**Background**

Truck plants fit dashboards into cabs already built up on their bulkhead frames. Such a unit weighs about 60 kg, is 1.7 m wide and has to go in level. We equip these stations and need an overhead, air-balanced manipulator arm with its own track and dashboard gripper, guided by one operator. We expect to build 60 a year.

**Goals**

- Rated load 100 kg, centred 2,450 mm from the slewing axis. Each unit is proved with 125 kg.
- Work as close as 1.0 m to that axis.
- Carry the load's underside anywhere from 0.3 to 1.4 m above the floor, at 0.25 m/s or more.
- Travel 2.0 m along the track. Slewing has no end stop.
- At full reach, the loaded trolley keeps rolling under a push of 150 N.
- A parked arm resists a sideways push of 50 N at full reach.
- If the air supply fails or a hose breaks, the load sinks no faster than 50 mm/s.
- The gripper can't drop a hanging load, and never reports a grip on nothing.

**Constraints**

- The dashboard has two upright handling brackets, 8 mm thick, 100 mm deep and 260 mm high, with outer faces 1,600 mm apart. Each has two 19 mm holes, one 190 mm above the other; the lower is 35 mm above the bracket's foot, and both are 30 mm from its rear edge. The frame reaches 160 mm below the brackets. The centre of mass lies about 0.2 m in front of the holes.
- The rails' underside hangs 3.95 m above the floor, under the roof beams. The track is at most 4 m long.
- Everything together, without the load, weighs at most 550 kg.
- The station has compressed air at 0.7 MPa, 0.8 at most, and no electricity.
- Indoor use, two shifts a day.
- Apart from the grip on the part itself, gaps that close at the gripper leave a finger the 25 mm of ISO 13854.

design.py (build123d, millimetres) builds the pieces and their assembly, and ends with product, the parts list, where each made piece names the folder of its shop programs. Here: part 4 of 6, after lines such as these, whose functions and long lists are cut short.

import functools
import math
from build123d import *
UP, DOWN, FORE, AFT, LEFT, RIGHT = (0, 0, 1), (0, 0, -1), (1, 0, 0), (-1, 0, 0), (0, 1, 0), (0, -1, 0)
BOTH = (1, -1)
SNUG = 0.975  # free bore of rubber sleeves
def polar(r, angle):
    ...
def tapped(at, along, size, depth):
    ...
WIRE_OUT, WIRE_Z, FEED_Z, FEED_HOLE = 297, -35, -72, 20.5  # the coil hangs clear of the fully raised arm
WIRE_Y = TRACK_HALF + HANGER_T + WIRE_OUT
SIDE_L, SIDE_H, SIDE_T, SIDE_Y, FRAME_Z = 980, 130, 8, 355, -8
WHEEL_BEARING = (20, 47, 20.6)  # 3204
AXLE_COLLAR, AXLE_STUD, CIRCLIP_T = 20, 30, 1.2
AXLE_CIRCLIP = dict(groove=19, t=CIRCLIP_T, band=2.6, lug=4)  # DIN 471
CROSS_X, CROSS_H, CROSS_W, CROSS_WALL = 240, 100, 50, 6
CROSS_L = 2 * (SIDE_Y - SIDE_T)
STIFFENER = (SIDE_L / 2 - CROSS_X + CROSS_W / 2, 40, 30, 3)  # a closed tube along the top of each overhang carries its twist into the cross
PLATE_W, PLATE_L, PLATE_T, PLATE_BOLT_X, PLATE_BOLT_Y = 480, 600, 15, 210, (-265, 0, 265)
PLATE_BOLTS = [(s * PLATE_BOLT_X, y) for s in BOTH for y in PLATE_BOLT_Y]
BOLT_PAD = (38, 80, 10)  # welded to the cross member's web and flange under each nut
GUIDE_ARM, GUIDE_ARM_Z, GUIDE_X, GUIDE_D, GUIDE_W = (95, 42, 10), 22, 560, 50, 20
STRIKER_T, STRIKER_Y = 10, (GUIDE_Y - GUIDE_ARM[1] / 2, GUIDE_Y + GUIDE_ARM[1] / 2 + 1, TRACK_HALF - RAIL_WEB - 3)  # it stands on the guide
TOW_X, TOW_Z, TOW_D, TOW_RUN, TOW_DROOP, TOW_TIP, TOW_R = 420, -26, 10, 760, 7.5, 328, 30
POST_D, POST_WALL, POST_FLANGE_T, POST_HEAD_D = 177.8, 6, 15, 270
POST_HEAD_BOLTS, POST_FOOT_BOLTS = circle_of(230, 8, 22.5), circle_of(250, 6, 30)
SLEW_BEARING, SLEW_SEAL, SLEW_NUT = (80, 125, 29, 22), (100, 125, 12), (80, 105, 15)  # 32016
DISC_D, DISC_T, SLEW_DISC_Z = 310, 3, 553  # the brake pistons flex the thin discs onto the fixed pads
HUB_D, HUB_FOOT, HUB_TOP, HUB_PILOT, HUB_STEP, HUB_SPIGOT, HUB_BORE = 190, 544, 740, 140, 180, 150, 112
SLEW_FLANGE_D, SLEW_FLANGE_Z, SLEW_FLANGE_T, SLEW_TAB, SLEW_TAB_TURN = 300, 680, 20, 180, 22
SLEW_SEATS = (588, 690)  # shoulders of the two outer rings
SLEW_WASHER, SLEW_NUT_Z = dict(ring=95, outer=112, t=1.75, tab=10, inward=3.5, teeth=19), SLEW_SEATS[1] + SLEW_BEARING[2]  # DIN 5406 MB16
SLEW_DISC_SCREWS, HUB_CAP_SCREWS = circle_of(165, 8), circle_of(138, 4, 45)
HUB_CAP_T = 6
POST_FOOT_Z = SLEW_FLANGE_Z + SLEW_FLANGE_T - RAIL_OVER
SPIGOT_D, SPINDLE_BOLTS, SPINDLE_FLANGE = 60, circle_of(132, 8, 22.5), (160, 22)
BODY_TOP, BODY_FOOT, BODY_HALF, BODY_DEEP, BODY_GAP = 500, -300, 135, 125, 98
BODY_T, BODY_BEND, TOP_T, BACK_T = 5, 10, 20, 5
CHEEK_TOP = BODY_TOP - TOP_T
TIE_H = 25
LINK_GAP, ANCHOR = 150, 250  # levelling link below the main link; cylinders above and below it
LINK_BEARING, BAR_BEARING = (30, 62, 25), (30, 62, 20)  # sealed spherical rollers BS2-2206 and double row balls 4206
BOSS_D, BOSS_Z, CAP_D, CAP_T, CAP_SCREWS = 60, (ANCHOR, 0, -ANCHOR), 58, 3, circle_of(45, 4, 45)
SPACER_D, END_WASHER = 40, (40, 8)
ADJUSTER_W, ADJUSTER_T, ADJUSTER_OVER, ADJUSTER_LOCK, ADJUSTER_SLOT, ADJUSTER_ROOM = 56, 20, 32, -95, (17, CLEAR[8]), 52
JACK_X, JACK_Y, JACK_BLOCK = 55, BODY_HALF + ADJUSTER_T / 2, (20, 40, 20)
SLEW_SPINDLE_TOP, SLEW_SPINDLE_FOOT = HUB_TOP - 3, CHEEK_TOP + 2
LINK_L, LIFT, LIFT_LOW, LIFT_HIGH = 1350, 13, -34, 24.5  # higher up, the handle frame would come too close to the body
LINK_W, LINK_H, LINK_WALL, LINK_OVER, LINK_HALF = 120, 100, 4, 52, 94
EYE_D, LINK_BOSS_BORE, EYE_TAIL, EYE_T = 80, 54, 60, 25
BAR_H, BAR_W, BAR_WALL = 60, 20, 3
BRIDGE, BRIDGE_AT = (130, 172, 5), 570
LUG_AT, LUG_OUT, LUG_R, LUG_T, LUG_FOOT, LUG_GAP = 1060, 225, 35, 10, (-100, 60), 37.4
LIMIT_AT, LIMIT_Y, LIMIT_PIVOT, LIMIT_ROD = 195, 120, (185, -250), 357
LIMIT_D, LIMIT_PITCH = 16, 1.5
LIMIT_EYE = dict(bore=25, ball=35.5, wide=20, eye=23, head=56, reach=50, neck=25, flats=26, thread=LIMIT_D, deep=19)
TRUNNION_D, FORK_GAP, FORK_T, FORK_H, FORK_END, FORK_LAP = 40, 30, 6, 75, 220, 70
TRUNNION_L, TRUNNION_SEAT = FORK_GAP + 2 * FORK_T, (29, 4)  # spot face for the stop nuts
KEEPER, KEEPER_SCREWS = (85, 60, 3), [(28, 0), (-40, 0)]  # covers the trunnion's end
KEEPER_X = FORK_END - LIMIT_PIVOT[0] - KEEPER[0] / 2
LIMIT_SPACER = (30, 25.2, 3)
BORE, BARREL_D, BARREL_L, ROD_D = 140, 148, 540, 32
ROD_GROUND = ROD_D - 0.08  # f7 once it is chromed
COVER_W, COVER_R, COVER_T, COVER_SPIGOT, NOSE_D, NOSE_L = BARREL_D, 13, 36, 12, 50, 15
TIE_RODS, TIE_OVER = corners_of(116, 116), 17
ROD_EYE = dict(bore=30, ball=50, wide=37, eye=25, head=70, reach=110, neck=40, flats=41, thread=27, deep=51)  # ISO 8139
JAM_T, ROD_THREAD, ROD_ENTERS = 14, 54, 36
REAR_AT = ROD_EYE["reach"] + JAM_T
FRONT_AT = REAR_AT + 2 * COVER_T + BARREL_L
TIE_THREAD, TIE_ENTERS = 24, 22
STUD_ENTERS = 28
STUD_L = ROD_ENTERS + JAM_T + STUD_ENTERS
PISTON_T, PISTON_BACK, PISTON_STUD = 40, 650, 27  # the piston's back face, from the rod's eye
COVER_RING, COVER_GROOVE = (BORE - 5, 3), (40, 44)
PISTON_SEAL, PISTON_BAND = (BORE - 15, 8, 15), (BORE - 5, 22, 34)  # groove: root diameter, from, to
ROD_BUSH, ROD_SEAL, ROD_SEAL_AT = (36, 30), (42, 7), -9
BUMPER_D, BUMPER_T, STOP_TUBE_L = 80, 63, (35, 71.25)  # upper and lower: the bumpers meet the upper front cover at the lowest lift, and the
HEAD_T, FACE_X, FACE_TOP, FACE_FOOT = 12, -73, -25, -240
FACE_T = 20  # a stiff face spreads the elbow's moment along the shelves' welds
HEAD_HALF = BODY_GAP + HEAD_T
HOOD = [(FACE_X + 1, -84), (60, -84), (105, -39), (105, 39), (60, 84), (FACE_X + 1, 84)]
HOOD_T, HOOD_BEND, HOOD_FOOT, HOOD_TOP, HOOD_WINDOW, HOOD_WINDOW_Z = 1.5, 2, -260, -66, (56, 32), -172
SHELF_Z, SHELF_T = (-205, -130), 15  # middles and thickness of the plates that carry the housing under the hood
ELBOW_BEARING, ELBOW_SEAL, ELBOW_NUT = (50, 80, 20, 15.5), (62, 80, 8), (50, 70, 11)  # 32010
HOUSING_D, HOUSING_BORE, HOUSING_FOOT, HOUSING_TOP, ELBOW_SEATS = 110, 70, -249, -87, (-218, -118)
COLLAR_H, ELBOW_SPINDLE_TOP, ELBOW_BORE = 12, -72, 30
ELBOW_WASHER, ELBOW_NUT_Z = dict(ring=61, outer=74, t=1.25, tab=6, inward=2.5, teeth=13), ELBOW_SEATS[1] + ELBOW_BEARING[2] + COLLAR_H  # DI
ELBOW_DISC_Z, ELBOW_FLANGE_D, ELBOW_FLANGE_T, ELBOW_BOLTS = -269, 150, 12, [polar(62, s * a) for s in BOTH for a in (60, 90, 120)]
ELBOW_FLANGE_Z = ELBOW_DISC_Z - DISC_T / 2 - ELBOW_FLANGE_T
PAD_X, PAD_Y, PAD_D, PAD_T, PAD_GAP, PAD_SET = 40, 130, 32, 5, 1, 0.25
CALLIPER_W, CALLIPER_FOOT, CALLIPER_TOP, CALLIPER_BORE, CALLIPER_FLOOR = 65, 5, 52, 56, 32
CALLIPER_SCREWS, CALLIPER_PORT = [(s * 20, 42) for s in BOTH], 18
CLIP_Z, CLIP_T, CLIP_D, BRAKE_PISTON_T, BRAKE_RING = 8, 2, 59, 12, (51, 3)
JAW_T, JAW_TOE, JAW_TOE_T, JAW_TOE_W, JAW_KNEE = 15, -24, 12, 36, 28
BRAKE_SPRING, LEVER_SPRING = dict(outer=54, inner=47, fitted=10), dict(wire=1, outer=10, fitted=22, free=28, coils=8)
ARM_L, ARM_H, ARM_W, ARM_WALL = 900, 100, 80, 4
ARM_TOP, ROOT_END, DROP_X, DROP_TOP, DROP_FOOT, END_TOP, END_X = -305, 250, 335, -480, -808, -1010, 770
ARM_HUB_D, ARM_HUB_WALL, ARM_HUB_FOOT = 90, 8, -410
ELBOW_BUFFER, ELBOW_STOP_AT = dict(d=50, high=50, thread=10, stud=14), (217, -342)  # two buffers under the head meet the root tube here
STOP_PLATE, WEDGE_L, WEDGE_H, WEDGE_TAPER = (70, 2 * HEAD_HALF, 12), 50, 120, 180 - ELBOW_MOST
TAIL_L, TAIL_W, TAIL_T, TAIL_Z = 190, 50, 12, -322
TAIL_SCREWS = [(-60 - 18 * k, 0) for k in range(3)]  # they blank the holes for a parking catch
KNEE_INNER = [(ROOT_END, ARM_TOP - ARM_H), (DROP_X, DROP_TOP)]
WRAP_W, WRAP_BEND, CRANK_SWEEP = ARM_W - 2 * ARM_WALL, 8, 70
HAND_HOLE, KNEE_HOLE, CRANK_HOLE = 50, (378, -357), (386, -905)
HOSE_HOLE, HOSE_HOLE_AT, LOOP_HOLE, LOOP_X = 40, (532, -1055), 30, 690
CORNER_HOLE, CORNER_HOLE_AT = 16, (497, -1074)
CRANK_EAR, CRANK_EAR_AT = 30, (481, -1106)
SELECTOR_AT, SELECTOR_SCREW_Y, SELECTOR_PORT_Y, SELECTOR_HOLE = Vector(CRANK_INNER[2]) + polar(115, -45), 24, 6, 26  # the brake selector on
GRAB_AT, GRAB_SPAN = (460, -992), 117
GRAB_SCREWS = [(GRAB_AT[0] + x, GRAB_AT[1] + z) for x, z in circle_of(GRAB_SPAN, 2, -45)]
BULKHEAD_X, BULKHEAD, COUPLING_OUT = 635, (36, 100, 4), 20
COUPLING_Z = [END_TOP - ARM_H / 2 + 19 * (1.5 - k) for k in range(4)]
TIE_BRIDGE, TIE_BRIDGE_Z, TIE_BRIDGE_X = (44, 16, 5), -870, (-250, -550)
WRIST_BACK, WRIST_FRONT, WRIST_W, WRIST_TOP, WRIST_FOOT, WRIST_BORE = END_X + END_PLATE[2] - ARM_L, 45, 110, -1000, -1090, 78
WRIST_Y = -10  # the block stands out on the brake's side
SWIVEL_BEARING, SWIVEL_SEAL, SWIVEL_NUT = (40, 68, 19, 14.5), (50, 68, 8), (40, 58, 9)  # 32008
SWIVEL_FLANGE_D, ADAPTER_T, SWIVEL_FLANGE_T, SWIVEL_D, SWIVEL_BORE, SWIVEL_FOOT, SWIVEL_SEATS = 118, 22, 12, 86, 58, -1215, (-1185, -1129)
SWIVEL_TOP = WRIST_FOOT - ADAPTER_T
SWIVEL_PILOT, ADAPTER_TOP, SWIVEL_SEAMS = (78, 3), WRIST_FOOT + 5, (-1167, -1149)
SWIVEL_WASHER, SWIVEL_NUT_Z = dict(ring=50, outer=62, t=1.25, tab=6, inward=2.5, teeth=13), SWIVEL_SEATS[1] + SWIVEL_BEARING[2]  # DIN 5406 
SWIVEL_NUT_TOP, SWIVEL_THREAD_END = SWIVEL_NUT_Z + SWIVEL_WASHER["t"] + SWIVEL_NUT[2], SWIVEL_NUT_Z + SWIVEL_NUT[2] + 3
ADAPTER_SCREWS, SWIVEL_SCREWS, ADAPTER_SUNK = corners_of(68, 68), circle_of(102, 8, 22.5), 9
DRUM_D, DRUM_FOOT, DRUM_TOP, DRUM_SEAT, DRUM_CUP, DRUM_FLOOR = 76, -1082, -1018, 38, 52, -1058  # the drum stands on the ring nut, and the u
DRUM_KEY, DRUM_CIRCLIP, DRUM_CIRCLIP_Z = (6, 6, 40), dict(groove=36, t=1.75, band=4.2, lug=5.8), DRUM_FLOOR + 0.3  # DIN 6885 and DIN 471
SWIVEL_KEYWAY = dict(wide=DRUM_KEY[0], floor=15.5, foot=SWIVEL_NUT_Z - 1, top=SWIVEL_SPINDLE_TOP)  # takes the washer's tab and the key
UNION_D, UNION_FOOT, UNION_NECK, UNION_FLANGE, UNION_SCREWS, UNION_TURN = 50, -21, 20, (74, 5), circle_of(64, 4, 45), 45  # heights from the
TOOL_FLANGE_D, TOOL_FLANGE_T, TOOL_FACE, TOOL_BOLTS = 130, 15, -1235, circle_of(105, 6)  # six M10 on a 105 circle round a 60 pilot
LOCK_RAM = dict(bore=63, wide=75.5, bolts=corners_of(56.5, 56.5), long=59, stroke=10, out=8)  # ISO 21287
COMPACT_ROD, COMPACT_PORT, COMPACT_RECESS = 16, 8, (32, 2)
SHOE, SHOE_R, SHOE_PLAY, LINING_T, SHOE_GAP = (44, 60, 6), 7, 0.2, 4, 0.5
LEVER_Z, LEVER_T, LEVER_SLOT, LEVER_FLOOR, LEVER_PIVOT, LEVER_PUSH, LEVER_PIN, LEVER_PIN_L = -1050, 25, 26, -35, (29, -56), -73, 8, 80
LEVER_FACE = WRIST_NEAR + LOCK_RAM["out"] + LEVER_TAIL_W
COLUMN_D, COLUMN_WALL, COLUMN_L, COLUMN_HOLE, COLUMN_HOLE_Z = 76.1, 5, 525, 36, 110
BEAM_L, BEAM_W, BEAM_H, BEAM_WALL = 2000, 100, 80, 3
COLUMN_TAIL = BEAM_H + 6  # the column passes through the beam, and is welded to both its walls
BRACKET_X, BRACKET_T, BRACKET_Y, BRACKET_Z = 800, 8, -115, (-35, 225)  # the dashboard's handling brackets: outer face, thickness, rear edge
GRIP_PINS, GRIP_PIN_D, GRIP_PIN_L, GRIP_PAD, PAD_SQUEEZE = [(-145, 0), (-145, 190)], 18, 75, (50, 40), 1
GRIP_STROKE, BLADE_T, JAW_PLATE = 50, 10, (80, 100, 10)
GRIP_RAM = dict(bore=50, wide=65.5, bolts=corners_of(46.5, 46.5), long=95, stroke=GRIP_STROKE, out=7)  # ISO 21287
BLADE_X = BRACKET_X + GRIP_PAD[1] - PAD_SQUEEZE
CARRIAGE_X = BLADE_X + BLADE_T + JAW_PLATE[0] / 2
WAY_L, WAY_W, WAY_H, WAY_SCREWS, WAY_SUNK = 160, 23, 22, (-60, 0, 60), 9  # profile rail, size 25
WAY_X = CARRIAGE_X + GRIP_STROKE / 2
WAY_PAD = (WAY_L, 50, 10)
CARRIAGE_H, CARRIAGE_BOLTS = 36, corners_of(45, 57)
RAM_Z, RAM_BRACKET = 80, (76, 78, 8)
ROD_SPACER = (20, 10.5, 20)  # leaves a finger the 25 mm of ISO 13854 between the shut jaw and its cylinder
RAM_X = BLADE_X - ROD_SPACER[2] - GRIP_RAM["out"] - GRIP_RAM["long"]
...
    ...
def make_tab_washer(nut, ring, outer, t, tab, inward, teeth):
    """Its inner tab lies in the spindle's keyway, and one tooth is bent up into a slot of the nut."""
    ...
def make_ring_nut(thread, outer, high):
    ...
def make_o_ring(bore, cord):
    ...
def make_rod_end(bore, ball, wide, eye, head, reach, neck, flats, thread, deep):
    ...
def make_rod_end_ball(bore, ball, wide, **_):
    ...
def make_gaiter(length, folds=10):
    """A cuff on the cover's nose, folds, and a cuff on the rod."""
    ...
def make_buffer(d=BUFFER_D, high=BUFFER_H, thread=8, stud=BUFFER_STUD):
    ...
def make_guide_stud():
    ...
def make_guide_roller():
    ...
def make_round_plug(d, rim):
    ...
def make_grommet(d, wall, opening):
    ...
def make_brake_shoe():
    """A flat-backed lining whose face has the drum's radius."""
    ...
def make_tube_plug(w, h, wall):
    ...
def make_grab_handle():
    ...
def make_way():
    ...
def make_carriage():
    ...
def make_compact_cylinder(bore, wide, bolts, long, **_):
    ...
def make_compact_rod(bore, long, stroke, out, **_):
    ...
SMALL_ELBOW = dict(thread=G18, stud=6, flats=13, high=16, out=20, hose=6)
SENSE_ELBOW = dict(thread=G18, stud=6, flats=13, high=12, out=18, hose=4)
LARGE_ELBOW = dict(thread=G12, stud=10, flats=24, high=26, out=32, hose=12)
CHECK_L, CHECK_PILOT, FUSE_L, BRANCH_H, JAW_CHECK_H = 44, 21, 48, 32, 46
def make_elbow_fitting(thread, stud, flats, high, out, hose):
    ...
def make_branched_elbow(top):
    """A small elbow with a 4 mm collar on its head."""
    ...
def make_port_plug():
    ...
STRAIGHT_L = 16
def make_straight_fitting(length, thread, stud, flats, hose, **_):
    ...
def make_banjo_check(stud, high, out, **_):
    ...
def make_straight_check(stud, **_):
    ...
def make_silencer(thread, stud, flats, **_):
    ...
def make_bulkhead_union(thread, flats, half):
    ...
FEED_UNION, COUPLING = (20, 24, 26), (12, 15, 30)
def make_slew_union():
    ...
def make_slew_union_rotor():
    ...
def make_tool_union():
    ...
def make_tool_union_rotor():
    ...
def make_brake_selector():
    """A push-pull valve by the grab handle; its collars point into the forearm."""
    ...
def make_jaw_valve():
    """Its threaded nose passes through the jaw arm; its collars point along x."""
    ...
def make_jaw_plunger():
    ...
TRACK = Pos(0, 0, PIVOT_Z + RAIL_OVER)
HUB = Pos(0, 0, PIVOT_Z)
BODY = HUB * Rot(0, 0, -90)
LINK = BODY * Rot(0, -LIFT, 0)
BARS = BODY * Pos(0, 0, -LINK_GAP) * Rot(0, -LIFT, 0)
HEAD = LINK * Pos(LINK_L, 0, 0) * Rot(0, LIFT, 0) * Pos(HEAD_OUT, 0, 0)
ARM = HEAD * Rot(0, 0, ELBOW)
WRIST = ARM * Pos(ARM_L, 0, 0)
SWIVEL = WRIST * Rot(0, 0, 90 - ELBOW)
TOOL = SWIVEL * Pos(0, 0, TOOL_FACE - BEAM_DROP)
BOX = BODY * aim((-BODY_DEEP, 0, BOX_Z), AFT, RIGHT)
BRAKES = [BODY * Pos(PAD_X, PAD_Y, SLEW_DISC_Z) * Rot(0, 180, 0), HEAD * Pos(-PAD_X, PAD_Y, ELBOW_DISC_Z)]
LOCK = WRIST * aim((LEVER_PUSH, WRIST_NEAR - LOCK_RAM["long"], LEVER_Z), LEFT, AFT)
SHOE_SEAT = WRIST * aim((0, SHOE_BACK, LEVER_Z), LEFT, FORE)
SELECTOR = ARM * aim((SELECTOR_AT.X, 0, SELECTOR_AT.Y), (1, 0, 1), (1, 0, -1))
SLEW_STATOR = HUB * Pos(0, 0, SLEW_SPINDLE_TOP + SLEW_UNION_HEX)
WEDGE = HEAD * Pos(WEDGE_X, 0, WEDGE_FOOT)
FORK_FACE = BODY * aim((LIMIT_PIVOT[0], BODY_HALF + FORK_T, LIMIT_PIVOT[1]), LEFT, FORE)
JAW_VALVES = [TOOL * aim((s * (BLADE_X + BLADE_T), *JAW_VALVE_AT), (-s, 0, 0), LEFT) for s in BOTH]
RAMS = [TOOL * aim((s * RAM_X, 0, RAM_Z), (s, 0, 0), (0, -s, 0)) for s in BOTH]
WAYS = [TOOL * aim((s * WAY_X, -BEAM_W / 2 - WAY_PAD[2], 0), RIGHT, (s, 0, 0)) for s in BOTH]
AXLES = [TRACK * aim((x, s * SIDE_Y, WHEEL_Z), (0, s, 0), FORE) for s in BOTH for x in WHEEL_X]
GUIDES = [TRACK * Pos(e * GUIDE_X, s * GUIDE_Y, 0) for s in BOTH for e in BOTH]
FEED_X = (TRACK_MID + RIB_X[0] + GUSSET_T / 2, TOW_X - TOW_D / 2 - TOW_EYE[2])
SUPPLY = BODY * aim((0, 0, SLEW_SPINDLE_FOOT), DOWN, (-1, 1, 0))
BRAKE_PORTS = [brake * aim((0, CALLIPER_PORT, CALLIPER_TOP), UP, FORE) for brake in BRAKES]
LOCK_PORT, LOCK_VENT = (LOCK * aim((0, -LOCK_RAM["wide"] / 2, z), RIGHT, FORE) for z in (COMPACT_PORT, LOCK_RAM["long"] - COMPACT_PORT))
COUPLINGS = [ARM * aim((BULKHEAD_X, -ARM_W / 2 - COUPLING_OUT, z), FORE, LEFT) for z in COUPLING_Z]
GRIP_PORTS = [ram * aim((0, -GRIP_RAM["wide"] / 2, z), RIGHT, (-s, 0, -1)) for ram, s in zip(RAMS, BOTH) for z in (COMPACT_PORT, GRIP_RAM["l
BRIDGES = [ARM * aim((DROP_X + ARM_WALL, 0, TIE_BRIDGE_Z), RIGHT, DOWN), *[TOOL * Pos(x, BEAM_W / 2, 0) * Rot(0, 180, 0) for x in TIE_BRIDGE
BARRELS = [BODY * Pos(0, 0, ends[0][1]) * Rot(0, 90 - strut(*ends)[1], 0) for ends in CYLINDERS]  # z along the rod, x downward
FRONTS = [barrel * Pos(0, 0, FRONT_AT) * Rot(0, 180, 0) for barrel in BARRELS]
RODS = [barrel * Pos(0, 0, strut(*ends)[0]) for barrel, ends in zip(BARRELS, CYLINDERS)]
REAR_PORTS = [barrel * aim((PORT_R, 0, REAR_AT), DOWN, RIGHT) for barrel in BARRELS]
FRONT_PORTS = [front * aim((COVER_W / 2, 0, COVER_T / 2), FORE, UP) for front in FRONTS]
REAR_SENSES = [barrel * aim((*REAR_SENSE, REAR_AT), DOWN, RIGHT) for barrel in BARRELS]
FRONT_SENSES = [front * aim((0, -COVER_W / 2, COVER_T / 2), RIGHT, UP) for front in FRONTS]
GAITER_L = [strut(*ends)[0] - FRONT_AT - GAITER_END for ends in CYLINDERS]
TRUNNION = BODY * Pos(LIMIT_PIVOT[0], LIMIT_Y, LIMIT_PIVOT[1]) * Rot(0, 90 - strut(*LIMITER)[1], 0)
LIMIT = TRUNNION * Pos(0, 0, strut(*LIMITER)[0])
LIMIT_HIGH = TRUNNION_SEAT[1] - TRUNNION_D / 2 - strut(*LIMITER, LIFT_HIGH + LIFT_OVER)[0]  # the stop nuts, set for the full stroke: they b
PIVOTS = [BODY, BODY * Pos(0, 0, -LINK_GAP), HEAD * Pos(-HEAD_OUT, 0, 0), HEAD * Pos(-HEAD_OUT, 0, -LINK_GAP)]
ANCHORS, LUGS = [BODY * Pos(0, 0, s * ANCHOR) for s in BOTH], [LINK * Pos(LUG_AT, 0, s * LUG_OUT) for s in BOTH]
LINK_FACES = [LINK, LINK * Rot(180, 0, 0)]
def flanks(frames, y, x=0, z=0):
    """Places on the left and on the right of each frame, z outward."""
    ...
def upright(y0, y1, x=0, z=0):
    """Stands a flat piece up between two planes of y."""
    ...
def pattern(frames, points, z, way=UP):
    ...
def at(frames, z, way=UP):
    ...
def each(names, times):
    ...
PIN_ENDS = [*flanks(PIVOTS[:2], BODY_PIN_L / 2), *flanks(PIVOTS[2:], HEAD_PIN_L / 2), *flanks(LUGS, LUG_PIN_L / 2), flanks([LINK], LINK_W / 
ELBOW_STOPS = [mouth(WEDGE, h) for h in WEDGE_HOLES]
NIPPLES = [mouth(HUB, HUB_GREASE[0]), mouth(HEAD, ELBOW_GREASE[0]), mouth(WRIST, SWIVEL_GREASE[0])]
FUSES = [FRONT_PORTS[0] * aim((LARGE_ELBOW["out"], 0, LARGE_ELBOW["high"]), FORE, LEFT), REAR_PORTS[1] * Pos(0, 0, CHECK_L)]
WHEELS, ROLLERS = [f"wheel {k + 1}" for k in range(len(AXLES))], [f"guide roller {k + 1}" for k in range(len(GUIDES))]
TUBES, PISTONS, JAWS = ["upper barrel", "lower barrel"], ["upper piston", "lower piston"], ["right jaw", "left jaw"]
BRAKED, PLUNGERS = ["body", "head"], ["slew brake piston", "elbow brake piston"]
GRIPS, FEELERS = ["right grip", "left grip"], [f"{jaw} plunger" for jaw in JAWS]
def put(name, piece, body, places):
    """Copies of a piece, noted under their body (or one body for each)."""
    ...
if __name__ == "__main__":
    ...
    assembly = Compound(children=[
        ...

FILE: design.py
        *put("Stiffener", make_stiffener(), "trolley", [TRACK * Pos(e * (SIDE_L - STIFFENER[0]) / 2, s * (CROSS_L - STIFFENER[1]) / 2, FRAME_Z + CROSS_H + STIFFENER[2] / 2) for s in BOTH for e in BOTH]),  # Stiffener
        *put("Striker", make_striker(), "trolley", [TRACK * aim((e * (SIDE_L + STRIKER_T) / 2 - s * STRIKER_T / 2, 0, 0), (s, 0, 0), (0, s, 0)) for s in BOTH for e in BOTH]),  # Striker
        *put("Tow block", make_tow_block(), "trolley", [TRACK * Pos(TOW_X, s * (SIDE_Y - SIDE_T / 2), FRAME_Z) for s in BOTH]),  # Tow block
        *put("Tow arm", make_tow_arm(), "trolley", [TRACK * Pos(TOW_X, -TOW_RUN / 2, TOW_Z)]),  # Tow arm
        *put("Tow eye", make_tow_eye(), "trolley", [TRACK * aim((FEED_X[1], WIRE_Y, FEED_Z), FORE, (0, *polar(1, -TOW_DROOP)))]),  # Tow eye
        *put("Tow arm screw", make_stud(6, 10), "trolley", [TRACK * aim((TOW_X + TOW_D / 2 + 10, s * (SIDE_Y - SIDE_T / 2), TOW_Z), FORE) for s in BOTH]),  # Tow arm screw
        *put("Axle", make_axle(), "trolley", AXLES),  # Axle
        *put("Axle nut", make_nylon_nut(16), "trolley", at(AXLES, -SIDE_T, DOWN)),  # Axle nut
        *put("Wheel", make_wheel(), WHEELS, at(AXLES, AXLE_COLLAR)),  # Wheel
        *put("Wheel bearing inner", make_inner_ring(*WHEEL_BEARING), "trolley", at(AXLES, AXLE_COLLAR)),  # Wheel bearing inner
        *put("Wheel bearing outer", make_outer_ring(*WHEEL_BEARING), WHEELS, at(AXLES, AXLE_COLLAR)),  # Wheel bearing outer
        *put("Axle circlip", make_circlip(**AXLE_CIRCLIP), "trolley", at(AXLES, AXLE_COLLAR + WHEEL_BEARING[2] + 0.05)),  # Axle circlip
        *put("Guide stud", make_guide_stud(), "trolley", GUIDES),  # Guide stud
        *put("Guide roller", make_guide_roller(), ROLLERS, GUIDES),  # Guide roller
        *put("Guide nut", make_nylon_nut(12), "trolley", at(GUIDES, GUIDE_ARM_Z + GUIDE_ARM[2])),  # Guide nut
        *put("Trolley plate", make_trolley_plate(), "trolley", at([TRACK], FRAME_Z - PLATE_T)),  # Trolley plate
        *put("Plate bolt", make_hex_bolt(12, 50), "trolley", pattern([TRACK], PLATE_BOLTS, FRAME_Z - PLATE_T, DOWN)),  # Plate bolt
        *put("Plate nut", make_nylon_nut(12), "trolley", pattern([TRACK], PLATE_BOLTS, FRAME_Z + CROSS_WALL + BOLT_PAD[2])),  # Plate nut
        *put("Post", make_post(), "trolley", at([TRACK], POST_FOOT_Z + POST_FLANGE_T)),  # Post
        *put("Post head", make_post_head(), "trolley", at([TRACK], FRAME_Z - PLATE_T - POST_FLANGE_T)),  # Post head
        *put("Post foot", make_post_foot(), "trolley", at([TRACK], POST_FOOT_Z)),  # Post foot
        *put("Post bolt", make_hex_bolt(12, 30), "trolley", pattern([TRACK], POST_HEAD_BOLTS, FRAME_Z - PLATE_T - POST_FLANGE_T, DOWN)),  # Post bolt

        *put("Slew hub", make_slew_hub(), "trolley", [HUB]),  # Slew hub
        *put("Slew flange", make_slew_flange(), "trolley", at([HUB], SLEW_FLANGE_Z)),  # Slew flange
        *put("Slew flange bolt", make_hex_bolt(12, 35), "trolley", pattern([HUB], POST_FOOT_BOLTS, SLEW_FLANGE_Z, DOWN)),  # Slew flange bolt
        *put("Sector buffer", make_buffer(), "trolley", pattern([HUB], [polar(SLEW_TAB, SLEW_TAB_TURN)], SLEW_FLANGE_Z, DOWN)),  # Sector buffer
        *put("Slew bearing cup", make_taper_cup(*SLEW_BEARING), "trolley", at([HUB], SLEW_SEATS[0], DOWN) + at([HUB], SLEW_SEATS[1])),  # Slew bearing cup
        *put("Slew bearing cone", make_taper_cone(*SLEW_BEARING), "body", at([HUB], SLEW_SEATS[0], DOWN) + at([HUB], SLEW_SEATS[1])),  # Slew bearing cone
        *put("Slew seal", make_shaft_seal(*SLEW_SEAL), "trolley", at([HUB], HUB_FOOT)),  # Slew seal
        *put("Slew spindle", make_slew_spindle(), "body", [BODY]),  # Slew spindle
        *put("Slew tab washer", make_tab_washer(SLEW_NUT, **SLEW_WASHER), "body", at([BODY], SLEW_NUT_Z)),  # Slew tab washer
        *put("Slew nut", make_ring_nut(*SLEW_NUT), "body", at([BODY], SLEW_NUT_Z + SLEW_WASHER["t"])),  # Slew nut
        *put("Grease nipple", make_grease_nipple(), ["trolley", "head", "forearm"], NIPPLES),  # Grease nipple
        *put("Slew disc", make_slew_disc(), "trolley", at([HUB], SLEW_DISC_Z - DISC_T / 2)),  # Slew disc
        *put("Slew disc screw", make_button_screw(6, 12), "trolley", pattern([HUB], SLEW_DISC_SCREWS, SLEW_DISC_Z - DISC_T / 2, DOWN)),  # Slew disc screw
        *put("Hub cap", make_hub_cap(), "trolley", at([HUB], HUB_TOP)),  # Hub cap
        *put("Hub cap screw", make_cap_screw(6, 16), "trolley", pattern([HUB], HUB_CAP_SCREWS, HUB_TOP + HUB_CAP_T)),  # Hub cap screw
        *put("Slew union", make_slew_union(), "trolley", [SLEW_STATOR]),  # Slew union
        *put("Slew union rotor", make_slew_union_rotor(), "body", at([BODY], SLEW_SPINDLE_TOP)),  # Slew union rotor
        *put("Supply elbow", make_elbow_fitting(**LARGE_ELBOW), "body", [SUPPLY]),  # Supply elbow
        *put("Spindle bolt", make_cap_screw(12, 40), "body", pattern([BODY], SPINDLE_BOLTS, CHEEK_TOP, DOWN)),  # Spindle bolt

        *put("Top plate", make_top_plate(), "body", at([BODY], CHEEK_TOP)),  # Top plate
        *put("Left cheek", make_left_cheek(), "body", [BODY]),  # Left cheek
        *put("Right cheek", make_right_cheek(), "body", [BODY]),  # Right cheek
        *put("Back plate", make_back_plate(), "body", [BODY * aim((-BODY_DEEP, 0, 0), FORE, LEFT)]),  # Back plate
        *put("Front tie", make_front_tie(), "body", [BODY * aim((BODY_DEEP - BODY_T, 0, CHEEK_TOP - TIE_H / 2), FORE, LEFT)]),  # Front tie
        *put("Pivot boss", make_pivot_boss(), "body", [place for z in BOSS_Z for place in flanks([BODY], BODY_GAP, 0, z)]),  # Pivot boss
        *put("Jack block", make_jack_block(), "body", [place for s in BOTH for place in flanks([BODY], BODY_HALF, s * JACK_X, -LINK_GAP)]),  # Jack block
        *put("Jack screw", make_hex_bolt(10, 50), "body", [BODY * aim((s * (ADJUSTER_W / 2 + 50), k * JACK_Y, -LINK_GAP), (s, 0, 0), UP) for s in BOTH for k in BOTH]),  # Jack screw
        *put("Jack nut", make_nut(10), "body", [BODY * aim((s * (JACK_X + JACK_BLOCK[0] / 2), k * JACK_Y, -LINK_GAP), (s, 0, 0), UP) for s in BOTH for k in BOTH]),  # Jack nut
        *put("Adjuster", make_adjuster(), "body", [BODY * upright(s * BODY_HALF, s * BODY_PIN_L / 2) for s in BOTH]),  # Adjuster
        *put("Body weld nut", make_weld_nut(8), "body", at(flanks([BODY], BODY_HALF, 0, ADJUSTER_LOCK) + pattern([BOX], BOX_BOLTS, 0), -BODY_T, DOWN)),  # Body weld nut
        *put("Adjuster screw", make_cap_screw(8, 35), "body", flanks([BODY], BODY_PIN_L / 2, 0, ADJUSTER_LOCK)),  # Adjuster screw
        *put("Outer fork plate", make_outer_fork_plate(), "body", [BODY * upright(BODY_HALF, BODY_HALF + FORK_T, *LIMIT_PIVOT)]),  # Outer fork plate
        *put("Inner fork plate", make_inner_fork_plate(), "body", [BODY * upright(0, BODY_HALF - FORK_GAP, *LIMIT_PIVOT)]),  # Inner fork plate
        *put("Fork end", make_fork_end(), "body", [BODY * aim((FORK_END, LIMIT_Y, LIMIT_PIVOT[1]), FORE, LEFT)]),  # Fork end
        *put("Body ear", make_body_ear(), "body", [BODY * upright(FORK_GAP - BODY_HALF, FORK_GAP + FORK_T - BODY_HALF, BODY_DEEP, LIMIT_PIVOT[1])]),  # Body ear
        *put("Keeper", make_keeper(), "body", [FORK_FACE * Pos(KEEPER_X, 0, 0)]),  # Keeper
        *put("Keeper screw", make_button_screw(5, 8), "body", pattern([FORK_FACE], KEEPER_SCREWS, KEEPER[2])),  # Keeper screw
        *put("Brake lug", make_brake_lug(), BRAKED, [brake * upright(-CALLIPER_W / 2, -CALLIPER_W / 2) for brake in BRAKES]),  # Brake lug

        *put("Body pin", make_body_pin(), "body", flanks(PIVOTS[:2], -BODY_PIN_L / 2)[::2]),  # Body pin
        *put("Head pin", make_head_pin(), "head", flanks(PIVOTS[2:], -HEAD_PIN_L / 2)[::2]),  # Head pin
        *put("Lug pin", make_lug_pin(), "main link", flanks(LUGS, -LUG_PIN_L / 2)[::2]),  # Lug pin
        *put("Anchor pin", make_anchor_pin(), "body", flanks(ANCHORS, -ANCHOR_PIN_L / 2)[::2]),  # Anchor pin
        *put("End washer", make_end_washer(), each(BRAKED, 4) + ["main link"] * 5, PIN_ENDS),  # End washer
        *put("Pin screw", make_sunk_screw(10, 25), each(BRAKED, 4) + ["main link"] * 5, at(PIN_ENDS, END_WASHER[1])),  # Pin screw
        *put("Pin cap", make_pin_cap(), "body", flanks(ANCHORS, BODY_HALF)),  # Pin cap
        *put("Pin cap screw", make_button_screw(6, 12), "body", pattern(flanks(ANCHORS, BODY_HALF), CAP_SCREWS, CAP_T)),  # Pin cap screw
        *put("Thrust ring", make_thrust_ring(), each(["body", "head", "head"], 2), flanks([PIVOTS[0], *PIVOTS[2:]], LINK_HALF)),  # Thrust ring
        *put("Link spacer", make_link_spacer(), "body", flanks(PIVOTS[1:2], LINK_HALF)),  # Link spacer
        *put("Anchor spacer", make_anchor_spacer(), "body", [anchor * aim((0, s * LUG_GAP / 2, 0), (0, s, 0), UP) for anchor in ANCHORS for s in BOTH]),  # Anchor spacer
        *put("Link bearing inner", make_inner_ring(*LINK_BEARING), each(BRAKED, 2), flanks(PIVOTS[::2], LINK_HALF - LINK_BEARING[2])),  # Link bearing inner
        *put("Link bearing outer", make_outer_ring(*LINK_BEARING), "main link", flanks(PIVOTS[::2], LINK_HALF - LINK_BEARING[2])),  # Link bearing outer
        *put("Bar bearing inner", make_inner_ring(*BAR_BEARING), each(BRAKED, 2), flanks(PIVOTS[1::2], LINK_HALF - BAR_BEARING[2])),  # Bar bearing inner
        *put("Bar bearing outer", make_outer_ring(*BAR_BEARING), "levelling link", flanks(PIVOTS[1::2], LINK_HALF - BAR_BEARING[2])),  # Bar bearing outer

        *put("Main link", make_main_link(), "main link", [LINK]),  # Main link
        *put("Link boss", make_link_boss(), "main link", [LINK * aim((x, 0, 0), LEFT) for x in (0, LINK_L)]),  # Link boss
        *put("Saddle", make_saddle(), "main link", [face * Pos(LUG_AT + sum(LUG_FOOT) / 2, 0, LINK_H / 2) for face in LINK_FACES]),  # Saddle
        *put("Lug", make_lug(), "main link", [face * upright(s * LUG_GAP / 2, s * LUG_PIN_L / 2, LUG_AT, LUG_OUT) for face in LINK_FACES for s in BOTH]),  # Lug
        *put("Limiter stub", make_limiter_stub(), "main link", [LINK * aim((LIMIT_AT, LINK_W / 2, 0), LEFT)]),  # Limiter stub
        *put("Levelling bar", make_levelling_bar(), "levelling link", [BARS * Pos(LINK_L / 2, s * (LINK_HALF - BAR_W / 2), 0) for s in BOTH]),  # Levelling bar
        *put("Bar eye", make_bar_eye(), "levelling link", flanks([BARS, BARS * Pos(LINK_L, 0, 0) * Rot(0, 180, 0)], LINK_HALF - EYE_T)),  # Bar eye
        *put("Bridge", make_bridge(), "levelling link", [BARS * Pos(BRIDGE_AT, 0, BAR_H / 2)]),  # Bridge

        *put("Trunnion", make_trunnion(), "trunnion", [TRUNNION * aim((0, -TRUNNION_L / 2, 0), LEFT, UP)]),  # Trunnion
        *put("Limiter eye", make_rod_end(**LIMIT_EYE), "limiter rod", [LIMIT]),  # Limiter eye
        *put("Limiter ball", make_rod_end_ball(**LIMIT_EYE), "main link", at([LIMIT], 0, LEFT)),  # Limiter ball
        *put("Limiter spacer", make_ring(*LIMIT_SPACER), "main link", flanks([LIMIT], LIMIT_EYE["wide"] / 2)[:1]),  # Limiter spacer
        *put("Limiter rod", make_stud(LIMIT_D, LIMIT_ROD), "limiter rod", at([LIMIT], LIMIT_D - LIMIT_EYE["reach"])),  # Limiter rod
        *put("Limiter nut", make_nut(LIMIT_D), "limiter rod", [LIMIT * Pos(0, 0, z + k * NUT_H[LIMIT_D]) for z, k in ((-LIMIT_EYE["reach"], -1), (LIMIT_HIGH, -1), (LIMIT_HIGH, -2))]),  # Limiter nut

        *put("Barrel", make_barrel(), TUBES, at(BARRELS, REAR_AT + COVER_T)),  # Barrel
        *put("Rear cover", make_rear_cover(), TUBES, at(BARRELS, REAR_AT)),  # Rear cover
        *put("Front cover", make_front_cover(), TUBES, FRONTS),  # Front cover
        *put("Cover ring", make_o_ring(*COVER_RING), TUBES * 2, at(at(BARRELS, REAR_AT) + FRONTS, sum(COVER_GROOVE) / 2)),  # Cover ring
        *put("Rod bush", make_ring(ROD_BUSH[0] + 0.04, ROD_D + 0.05, ROD_BUSH[1]), TUBES, at(FRONTS, COVER_T + COVER_SPIGOT - ROD_BUSH[1])),  # Rod bush
        *put("Rod seal", make_shaft_seal(ROD_GROUND, *ROD_SEAL), TUBES, at(FRONTS, ROD_SEAL_AT)),  # Rod seal
        *put("Tie rod", make_tie_rod(), each(TUBES, 4), pattern(BARRELS, TIE_RODS, REAR_AT + COVER_T - TIE_ENTERS)),  # Tie rod
        *put("Tie rod nut", make_nylon_nut(12), each(TUBES, 4), pattern(BARRELS, TIE_RODS, FRONT_AT)),  # Tie rod nut
        *put("Tail stud", make_stud(27, STUD_L), TUBES, at(BARRELS, REAR_AT + STUD_ENTERS)),  # Tail stud
        *put("Cylinder eye", make_rod_end(**ROD_EYE), TUBES + PISTONS, at(BARRELS, 0, DOWN) + RODS),  # Cylinder eye
        *put("Cylinder ball", make_rod_end_ball(**ROD_EYE), each(["body", "main link"], 2), at(BARRELS + RODS, 0, LEFT)),  # Cylinder ball
        *put("Jam nut", make_nut(27, JAM_T), TUBES + PISTONS, at(BARRELS, ROD_EYE["reach"]) + at(RODS, -ROD_EYE["reach"], DOWN)),  # Jam nut
        *put("Piston rod", make_piston_rod(), PISTONS, at(RODS, -PISTON_BACK - PISTON_STUD)),  # Piston rod
        *put("Piston", make_piston(), PISTONS, at(RODS, -PISTON_BACK)),  # Piston
        *put("Piston nut", make_nylon_nut(20), PISTONS, at(RODS, -PISTON_BACK, DOWN)),  # Piston nut
        *put("Stop tube", make_stop_tube(), PISTONS[:1], at(RODS[:1], PISTON_T - PISTON_BACK)),  # Stop tube
        *put("Long stop tube", make_long_stop_tube(), PISTONS[1:], at(RODS[1:], PISTON_T - PISTON_BACK)),  # Long stop tube
        *put("Cylinder bumper", make_ring(BUMPER_D, SNUG * ROD_D, BUMPER_T), PISTONS, [rod * Pos(0, 0, PISTON_T + long - PISTON_BACK) for rod, long in zip(RODS, STOP_TUBE_L)]),  # Cylinder bumper
        *put("Rod ring", make_o_ring(*ROD_RING), PISTONS, at(RODS, ROD_RING_AT - PISTON_BACK - PISTON_STUD)),  # Rod ring
        *put("Piston seal", make_ring(BORE, PISTON_SEAL[0], PISTON_SEAL[2] - PISTON_SEAL[1] - 1), PISTONS, at(RODS, PISTON_SEAL[1] + 0.5 - PISTON_BACK)),  # Piston seal
        *put("Guide band", make_split_ring(BORE - 0.08, PISTON_BAND[0], PISTON_BAND[2] - PISTON_BAND[1] - 0.2), PISTONS, at(RODS, PISTON_BAND[1] + 0.1 - PISTON_BACK)),  # Guide band
        *put("Upper gaiter", make_gaiter(GAITER_L[0]), "upper barrel", at(BARRELS[:1], FRONT_AT)),  # Upper gaiter
        *put("Lower gaiter", make_gaiter(GAITER_L[1]), "lower barrel", at(BARRELS[1:], FRONT_AT)),  # Lower gaiter
        *put("Upper check valve", make_banjo_check(**LARGE_ELBOW), "upper barrel", FRONT_PORTS[:1]),  # Upper check valve
        *put("Lower check valve", make_straight_check(**LARGE_ELBOW), "lower barrel", REAR_PORTS[1:]),  # Lower check valve
        *put("Air fuse", make_straight_fitting(FUSE_L, **LARGE_ELBOW), TUBES, FUSES),  # Air fuse
        *put("Breather", make_silencer(**LARGE_ELBOW), TUBES, [REAR_PORTS[0], FRONT_PORTS[1]]),  # Breather
        *put("Sense elbow", make_elbow_fitting(**SENSE_ELBOW), "upper barrel", FRONT_SENSES[:1]),  # Sense elbow
        *put("Sense fitting", make_straight_fitting(STRAIGHT_L, **SENSE_ELBOW), "lower barrel", REAR_SENSES[1:]),  # Sense fitting
        *put("Port plug", make_port_plug(), TUBES, [REAR_SENSES[0], FRONT_SENSES[1]]),  # Port plug

        *put("Head side", make_head_side(), "head", [HEAD * upright(s * BODY_GAP, s * HEAD_HALF) for s in BOTH]),  # Head side
        *put("Head face", make_head_face(), "head", [HEAD * aim((FACE_X - FACE_T, 0, (FACE_TOP + FACE_FOOT) / 2), FORE, LEFT)]),  # Head face
        *put("Shelf", make_shelf(), "head", [HEAD * Pos(0, 0, z - SHELF_T / 2) for z in SHELF_Z]),  # Shelf
        *put("Elbow housing", make_elbow_housing(), "head", [HEAD]),  # Elbow housing
        *put("Elbow bearing cup", make_taper_cup(*ELBOW_BEARING), "head", at([HEAD], ELBOW_SEATS[0], DOWN) + at([HEAD], ELBOW_SEATS[1])),  # Elbow bearing cup
        *put("Elbow bearing cone", make_taper_cone(*ELBOW_BEARING), "forearm", at([HEAD], ELBOW_SEATS[0], DOWN) + at([HEAD], ELBOW_SEATS[1])),  # Elbow bearing cone
        *put("Elbow seal", make_shaft_seal(*ELBOW_SEAL), "head", at([HEAD], HOUSING_FOOT) + at([HEAD], HOUSING_TOP, DOWN)),  # Elbow seal
        *put("Elbow spindle", make_elbow_spindle(), "forearm", [ARM]),  # Elbow spindle
        *put("Seal collar", make_seal_collar(), "forearm", at([ARM], ELBOW_NUT_Z - COLLAR_H)),  # Seal collar
        *put("Elbow tab washer", make_tab_washer(ELBOW_NUT, **ELBOW_WASHER), "forearm", at([ARM], ELBOW_NUT_Z)),  # Elbow tab washer
        *put("Elbow nut", make_ring_nut(*ELBOW_NUT), "forearm", at([ARM], ELBOW_NUT_Z + ELBOW_WASHER["t"])),  # Elbow nut
        *put("Elbow disc", make_elbow_disc(), "forearm", at([ARM], ELBOW_DISC_Z - DISC_T / 2)),  # Elbow disc
        *put("Elbow bolt", make_hex_bolt(10, 30), "forearm", pattern([ARM], ELBOW_BOLTS, ELBOW_FLANGE_Z, DOWN)),  # Elbow bolt
        *put("Stop plate", make_stop_plate(), "head", at([WEDGE], WEDGE_H)),  # Stop plate
        *put("Stop wedge", make_stop_wedge(), "head", [WEDGE]),  # Stop wedge
        *put("Elbow buffer", make_buffer(**ELBOW_BUFFER), "head", ELBOW_STOPS),  # Elbow buffer
        *put("Elbow hood", make_elbow_hood(), "head", at([HEAD], HOOD_FOOT)),  # Elbow hood
        *put("Hood screw", make_button_screw(5, 10), "head", [HEAD * aim((HOOD[2][0], 0, z), FORE) for z in SHELF_Z]),  # Hood screw

        *put("Calliper", make_calliper(), BRAKED, BRAKES),  # Calliper
        *put("Calliper jaw", make_calliper_jaw(), BRAKED, BRAKES),  # Calliper jaw
        *put("Calliper screw", make_cap_screw(8, 90), each(BRAKED, 2), [brake * aim((x, CALLIPER_W / 2 + JAW_T, z), LEFT) for brake in BRAKES for x, z in CALLIPER_SCREWS]),  # Calliper screw
        *put("Brake piston", make_brake_piston(), PLUNGERS, BRAKES),  # Brake piston
        *put("Brake ring", make_o_ring(*BRAKE_RING), PLUNGERS, at(BRAKES, BRAKE_RING_Z)),  # Brake ring
        *put("Brake spring", make_ring(BRAKE_SPRING["outer"], BRAKE_SPRING["inner"], BRAKE_SPRING["fitted"]), BRAKED, at(BRAKES, CLIP_Z + CLIP_T)),  # Brake spring

        *put("Brake circlip", make_split_ring(CLIP_D, CLIP_D - 11, CLIP_T), BRAKED, at(BRAKES, CLIP_Z)),  # Brake circlip
        *put("Brake pad", make_brake_pad(), PLUNGERS + BRAKED, at(BRAKES, DISC_T / 2 + PAD_GAP) + at(BRAKES, -DISC_T / 2 - PAD_SET, DOWN)),  # Brake pad
        *put("Pad screw", make_pad_screw(), BRAKED, BRAKES),  # Pad screw
        *put("Long pad nut", make_nut(10, 30, 17), "body", at(BRAKES[:1], JAW_TOE, DOWN)),  # Long pad nut
        *put("Pad nut", make_nut(10, 5), "head", at(BRAKES[1:], JAW_TOE, DOWN)),  # Pad nut
        *put("Brake elbow", make_elbow_fitting(**SMALL_ELBOW), BRAKED, BRAKE_PORTS),  # Brake elbow

        *put("Arm flange", make_arm_flange(), "forearm", at([ARM], ELBOW_FLANGE_Z)),  # Arm flange
        *put("Arm hub", make_arm_hub(), "forearm", at([ARM], ARM_HUB_FOOT)),  # Arm hub
        *put("Hub plug", make_round_plug(ARM_HUB_D - 2 * ARM_HUB_WALL, ARM_HUB_D - 10), "forearm", at([ARM], ARM_HUB_FOOT, DOWN)),  # Hub plug
        *put("Parking tail", make_parking_tail(), "forearm", at([ARM], TAIL_Z)),  # Parking tail
        *put("Tail screw", make_button_screw(5, 10), "forearm", pattern([ARM], TAIL_SCREWS, TAIL_Z, DOWN)),  # Tail screw
        *put("Root tube", make_root_tube(), "forearm", at([ARM], ARM_TOP - ARM_H / 2)),  # Root tube
        *put("Knee cheek", make_knee_cheek(), "forearm", [ARM * upright(s * WRAP_W / 2, s * ARM_W / 2) for s in BOTH]),  # Knee cheek
        *put("Knee back", make_knee_back(), "forearm", [ARM * upright(0, WRAP_W / 2)]),  # Knee back
        *put("Knee throat", make_knee_throat(), "forearm", [ARM * upright(0, 0) * aim((Vector(KNEE_INNER[0]) + KNEE_INNER[1]) / 2, UP, Vector(KNEE_INNER[1]) - KNEE_INNER[0]) * Rot(-90, 0, 0)]),  # Knee throat
        *put("Drop tube", make_drop_tube(), "forearm", [ARM * Pos(DROP_X + ARM_H / 2, 0, (DROP_TOP + DROP_FOOT) / 2) * Rot(0, 90, 0)]),  # Drop tube
        *put("Near crank cheek", make_near_crank_cheek(), "forearm", [ARM * upright(-WRAP_W / 2, -ARM_W / 2)]),  # Near crank cheek
        *put("Far crank cheek", make_far_crank_cheek(), "forearm", [ARM * upright(WRAP_W / 2, ARM_W / 2)]),  # Far crank cheek
        *put("Crank floor", make_crank_floor(), "forearm", [ARM * upright(0, WRAP_W / 2)]),  # Crank floor
        *put("Crank roof", make_crank_roof(), "forearm", [ARM * upright(0, WRAP_W / 2)]),  # Crank roof
        *put("Tie bridge", make_tie_bridge(), ["forearm"] + ["tool"] * (len(BRIDGES) - 1), at(BRIDGES, -TIE_BRIDGE[2] / 2)),  # Tie bridge
        *put("End plate", make_end_plate(), "forearm", [ARM * aim((END_X, WRIST_Y, END_TOP - ARM_H / 2 + 5), FORE, LEFT)]),  # End plate
        *put("Bulkhead", make_bulkhead(), "forearm", [ARM * aim((BULKHEAD_X, -ARM_W / 2 - BULKHEAD[0] / 2, END_TOP - ARM_H / 2), AFT, RIGHT)]),  # Bulkhead
        *put("Coupling", make_bulkhead_union(*COUPLING), "forearm", COUPLINGS),  # Coupling
        *put("Coupling nut", make_nut(12, 4, 15), "forearm", [ARM * aim((BULKHEAD_X - BULKHEAD[2], -ARM_W / 2 - COUPLING_OUT, z), AFT, LEFT) for z in COUPLING_Z]),  # Coupling nut
        *put("Hand hole plug", make_round_plug(HAND_HOLE, HAND_HOLE + 6), "forearm", flanks([ARM], ARM_W / 2, *KNEE_HOLE) + flanks([ARM], ARM_W / 2, *CRANK_HOLE)),  # Hand hole plug
        *put("Crank grommet", make_grommet(HOSE_HOLE, ARM_WALL, 35), "forearm", [ARM * aim((HOSE_HOLE_AT[0], -ARM_W / 2, HOSE_HOLE_AT[1]), LEFT)]),  # Crank grommet
        *put("Loop grommet", make_grommet(LOOP_HOLE, ARM_WALL, 24), "forearm", [ARM * Pos(LOOP_X, 0, END_TOP - ARM_H)]),  # Loop grommet
        *put("Corner grommet", make_grommet(CORNER_HOLE, ARM_WALL, 12), "forearm", [ARM * aim((CORNER_HOLE_AT[0], -ARM_W / 2, CORNER_HOLE_AT[1]), LEFT)]),  # Corner grommet
        *put("Brake selector", make_brake_selector(), "forearm", [SELECTOR]),  # Brake selector
        *put("Brake selector screw", make_cap_screw(5, 8), "forearm", pattern([SELECTOR], [(0, s * SELECTOR_SCREW_Y) for s in BOTH], FOOT_T)),  # Brake selector screw
        *put("Crank weld nut", make_weld_nut(6), "forearm", [ARM * aim((x, -WRAP_W / 2, z), LEFT) for x, z in GRAB_SCREWS]),  # Crank weld nut
        *put("Grab handle", make_grab_handle(), "forearm", [ARM * aim((GRAB_AT[0], -ARM_W / 2, GRAB_AT[1]), RIGHT, (1, 0, -1))]),  # Grab handle
        *put("Grab handle screw", make_cap_screw(6, 20), "forearm", [ARM * aim((x, -ARM_W / 2 - 10, z), RIGHT) for x, z in GRAB_SCREWS]),  # Grab handle screw
        *put("Ear screw", make_cap_screw(6, 14), "forearm", flanks([ARM], ARM_W / 2, *CRANK_EAR_AT)[1:]),  # Ear screw
        *put("Ear nut", make_nylon_nut(6), "forearm", flanks([ARM], -WRAP_W / 2, *CRANK_EAR_AT)[:1]),  # Ear nut

        *put("Wrist block", make_wrist_block(), "forearm", [WRIST]),  # Wrist block
        *put("Swivel adapter", make_swivel_adapter(), "forearm", [WRIST]),  # Swivel adapter
        *put("Adapter screw", make_cap_screw(8, 25), "forearm", pattern([WRIST], ADAPTER_SCREWS, SWIVEL_TOP + ADAPTER_SUNK, DOWN)),  # Adapter screw
        *put("Swivel housing", make_swivel_housing(), "forearm", [WRIST]),  # Swivel housing
        *put("Swivel screw", make_cap_screw(8, 25), "forearm", pattern([WRIST], SWIVEL_SCREWS, SWIVEL_TOP - SWIVEL_FLANGE_T, DOWN)),  # Swivel screw
        *put("Swivel bearing cup", make_taper_cup(*SWIVEL_BEARING), "forearm", at([WRIST], SWIVEL_SEATS[0], DOWN) + at([WRIST], SWIVEL_SEATS[1])),  # Swivel bearing cup
        *put("Swivel bearing cone", make_taper_cone(*SWIVEL_BEARING), "tool", at([WRIST], SWIVEL_SEATS[0], DOWN) + at([WRIST], SWIVEL_SEATS[1])),  # Swivel bearing cone
        *put("Swivel seal", make_shaft_seal(*SWIVEL_SEAL), "forearm", at([WRIST], SWIVEL_FOOT) + at([WRIST], ADAPTER_TOP, DOWN)),  # Swivel seal
        *put("Swivel spindle", make_swivel_spindle(), "tool", [SWIVEL]),  # Swivel spindle
        *put("Swivel tab washer", make_tab_washer(SWIVEL_NUT, **SWIVEL_WASHER), "tool", at([SWIVEL], SWIVEL_NUT_Z)),  # Swivel tab washer
        *put("Swivel nut", make_ring_nut(*SWIVEL_NUT), "tool", at([SWIVEL], SWIVEL_NUT_Z + SWIVEL_WASHER["t"])),  # Swivel nut
        *put("Brake drum", make_brake_drum(), "tool", [SWIVEL]),  # Brake drum
        *put("Drum key", make_key(*DRUM_KEY), "tool", [SWIVEL * aim((SWIVEL_KEYWAY["floor"], 0, SWIVEL_NUT_TOP + DRUM_KEY[2] / 2), FORE, UP)]),  # Drum key
        *put("Drum circlip", make_circlip(**DRUM_CIRCLIP), "tool", at([SWIVEL], DRUM_CIRCLIP_Z + 0.05)),  # Drum circlip
        *put("Tool union", make_tool_union(), "forearm", at([WRIST * Rot(0, 0, UNION_TURN)], DRUM_TOP)),  # Tool union
        *put("Tool union rotor", make_tool_union_rotor(), "tool", at([SWIVEL], DRUM_TOP)),  # Tool union rotor
        *put("Tool union screw", make_cap_screw(5, 12), "tool", pattern([SWIVEL], UNION_SCREWS, DRUM_TOP + UNION_FLANGE[1])),  # Tool union screw
        *put("Brake lever", make_brake_lever(), "brake lever", at([WRIST], LEVER_Z - LEVER_T / 2)),  # Brake lever
        *put("Shoe plate", make_shoe_plate(), "brake shoe", [SHOE_SEAT]),  # Shoe plate
        *put("Brake shoe", make_brake_shoe(), "brake shoe", at([SHOE_SEAT], SHOE[2])),  # Brake shoe
        *put("Lever pin", make_ring(LEVER_PIN + 0.015, 0, LEVER_PIN_L, holes=[tapped((0, 0, 0), UP, 5, 8)]), "forearm", pattern([WRIST], [LEVER_PIVOT], WRIST_TOP, DOWN)),  # Lever pin
        *put("Lever spring", make_ring(LEVER_SPRING["outer"], LEVER_SPRING["outer"] - 2 * LEVER_SPRING["wire"], LEVER_SPRING["fitted"]), "forearm", [WRIST * aim((LEVER_PUSH, LEVER_FACE, LEVER_Z), LEFT)]),  # Lever spring
        *put("Lock cylinder", make_compact_cylinder(**LOCK_RAM), "forearm", [LOCK]),  # Lock cylinder
        *put("Lock rod", make_compact_rod(**LOCK_RAM), "lock rod", [LOCK]),  # Lock rod
        *put("Lock screw", make_cap_screw(6, 70), "forearm", pattern([LOCK], LOCK_RAM["bolts"], 0, DOWN)),  # Lock screw
        *put("Lock cap", make_ring(COMPACT_RECESS[0] + 0.2, 0, 5), "forearm", at([LOCK], COMPACT_RECESS[1], DOWN)),  # Lock cap
        *put("Lock fitting", make_straight_fitting(STRAIGHT_L, **SMALL_ELBOW), "forearm", [LOCK_PORT]),  # Lock fitting
        *put("Lock breather", make_silencer(**SMALL_ELBOW), "forearm", [LOCK_VENT]),  # Lock breather

        *put("Tool flange", make_tool_flange(), "tool", at([SWIVEL], TOOL_FACE - TOOL_FLANGE_T)),  # Tool flange
        *put("Tool bolt", make_cap_screw(10, 30), "tool", pattern([SWIVEL], TOOL_BOLTS, TOOL_FACE - TOOL_FLANGE_T, DOWN)),  # Tool bolt
        *put("Column", make_column(), "tool", [TOOL * Pos(0, 0, BEAM_H / 2) * Rot(0, 0, 90)]),  # Column
        *put("Column plug", make_round_plug(COLUMN_D - 2 * COLUMN_WALL, COLUMN_D), "tool", at([TOOL], BEAM_H / 2 - COLUMN_TAIL, DOWN)),  # Column plug
        *put("Beam", make_beam(), "tool", [TOOL]),  # Beam
        *put("Beam plug", make_tube_plug(BEAM_W, BEAM_H, BEAM_WALL), "tool", [TOOL * aim((s * BEAM_L / 2, 0, 0), (s, 0, 0), LEFT) for s in BOTH]),  # Beam plug
        *put("Way pad", make_way_pad(), "tool", at(WAYS, -WAY_PAD[2])),  # Way pad
        *put("Way", make_way(), "tool", WAYS),  # Way
        *put("Way screw", make_cap_screw(6, 20), "tool", pattern(WAYS, [(x, 0) for x in WAY_SCREWS], WAY_H - WAY_SUNK)),  # Way screw
        *put("Carriage", make_carriage(), JAWS, pattern(WAYS, [(CARRIAGE_X - WAY_X, 0)], 0)),  # Carriage
        *put("Jaw plate", make_jaw_plate(), JAWS, pattern(WAYS, [(CARRIAGE_X - WAY_X, 0)], CARRIAGE_H)),  # Jaw plate
        *put("Jaw screw", make_cap_screw(8, 20), each(JAWS, 4), pattern(WAYS, [(x + CARRIAGE_X - WAY_X, y) for x, y in CARRIAGE_BOLTS], CARRIAGE_H + JAW_PLATE[2])),  # Jaw screw
        *put("Jaw arm", make_jaw_arm(), JAWS, [TOOL * aim((s * (BLADE_X + BLADE_T / 2) - BLADE_T / 2, 0, 0), FORE, LEFT) for s in BOTH]),  # Jaw arm
        *put("Grip pin", make_grip_pin(), each(JAWS, 2), [TOOL * aim((s * BLADE_X, y, z), (-s, 0, 0)) for s in BOTH for y, z in GRIP_PINS]),  # Grip pin
        *put("Grip pad", make_ring(GRIP_PAD[0], SNUG * GRIP_PIN_D, GRIP_PAD[1]), each(JAWS, 2), [TOOL * aim((s * BLADE_X, y, z), (-s, 0, 0)) for s in BOTH for y, z in GRIP_PINS]),  # Grip pad
        *put("Grip nut", make_nylon_nut(12), each(JAWS, 2), [TOOL * aim((s * (BLADE_X + BLADE_T), y, z), (s, 0, 0)) for s in BOTH for y, z in GRIP_PINS]),  # Grip nut
        *put("Ram bracket", make_ram_bracket(), "tool", [TOOL * aim((s * RAM_X, 0, (BEAM_H + RAM_BRACKET[1]) / 2), (-s, 0, 0), (0, -s, 0)) for s in BOTH]),  # Ram bracket
        *put("Grip cylinder", make_compact_cylinder(**GRIP_RAM), "tool", RAMS),  # Grip cylinder
        *put("Grip rod", make_compact_rod(**GRIP_RAM), JAWS, RAMS),  # Grip rod
        *put("Grip cylinder screw", make_cap_screw(8, 20), "tool", pattern(RAMS, GRIP_RAM["bolts"], -RAM_BRACKET[2], DOWN)),  # Grip cylinder screw
        *put("Grip rod spacer", make_ring(*ROD_SPACER), JAWS, at(RAMS, GRIP_RAM["long"] + GRIP_RAM["out"])),  # Grip rod spacer
        *put("Grip rod screw", make_cap_screw(10, 45), JAWS, at(RAMS, BLADE_X + BLADE_T - RAM_X)),  # Grip rod screw
        *put("Grip elbow", make_branched_elbow(BRANCH_H), "tool", GRIP_PORTS[::2]),  # Grip elbow
        *put("Jaw check valve", make_branched_elbow(JAW_CHECK_H), "tool", GRIP_PORTS[1::2]),  # Jaw check valve
        *put("Nest arm", make_nest_arm(), "tool", [TOOL * aim((s * (NEST_ARM_X + NEST_ARM_T / 2) - NEST_ARM_T / 2, 0, 0), FORE, LEFT) for s in BOTH]),  # Nest arm
        *put("Nest", make_nest(), "tool", [TOOL * aim((s * NEST_X - NEST_W / 2, 0, 0), FORE, LEFT) for s in BOTH]),  # Nest
        *put("Rest pad", make_plate(REST_PAD), "tool", [TOOL * aim((s * NEST_X, NEST_Y, sum(BRACKET_Z) / 2), RIGHT, FORE) for s in BOTH]),  # Rest pad
        *put("Jaw valve", make_jaw_valve(), JAWS, JAW_VALVES),  # Jaw valve
        *put("Jaw plunger", make_jaw_plunger(), FEELERS, JAW_VALVES),  # Jaw plunger
        *put("Jaw valve nut", make_nut(JAW_VALVE_NOSE[0], 4, 19), JAWS, at(JAW_VALVES, BLADE_T)),  # Jaw valve nut
        *put("Handle bow", make_handle_bow(), "tool", [TOOL * Pos(HANDLE_X[0], BEAM_W / 2, 0)]),  # Handle bow
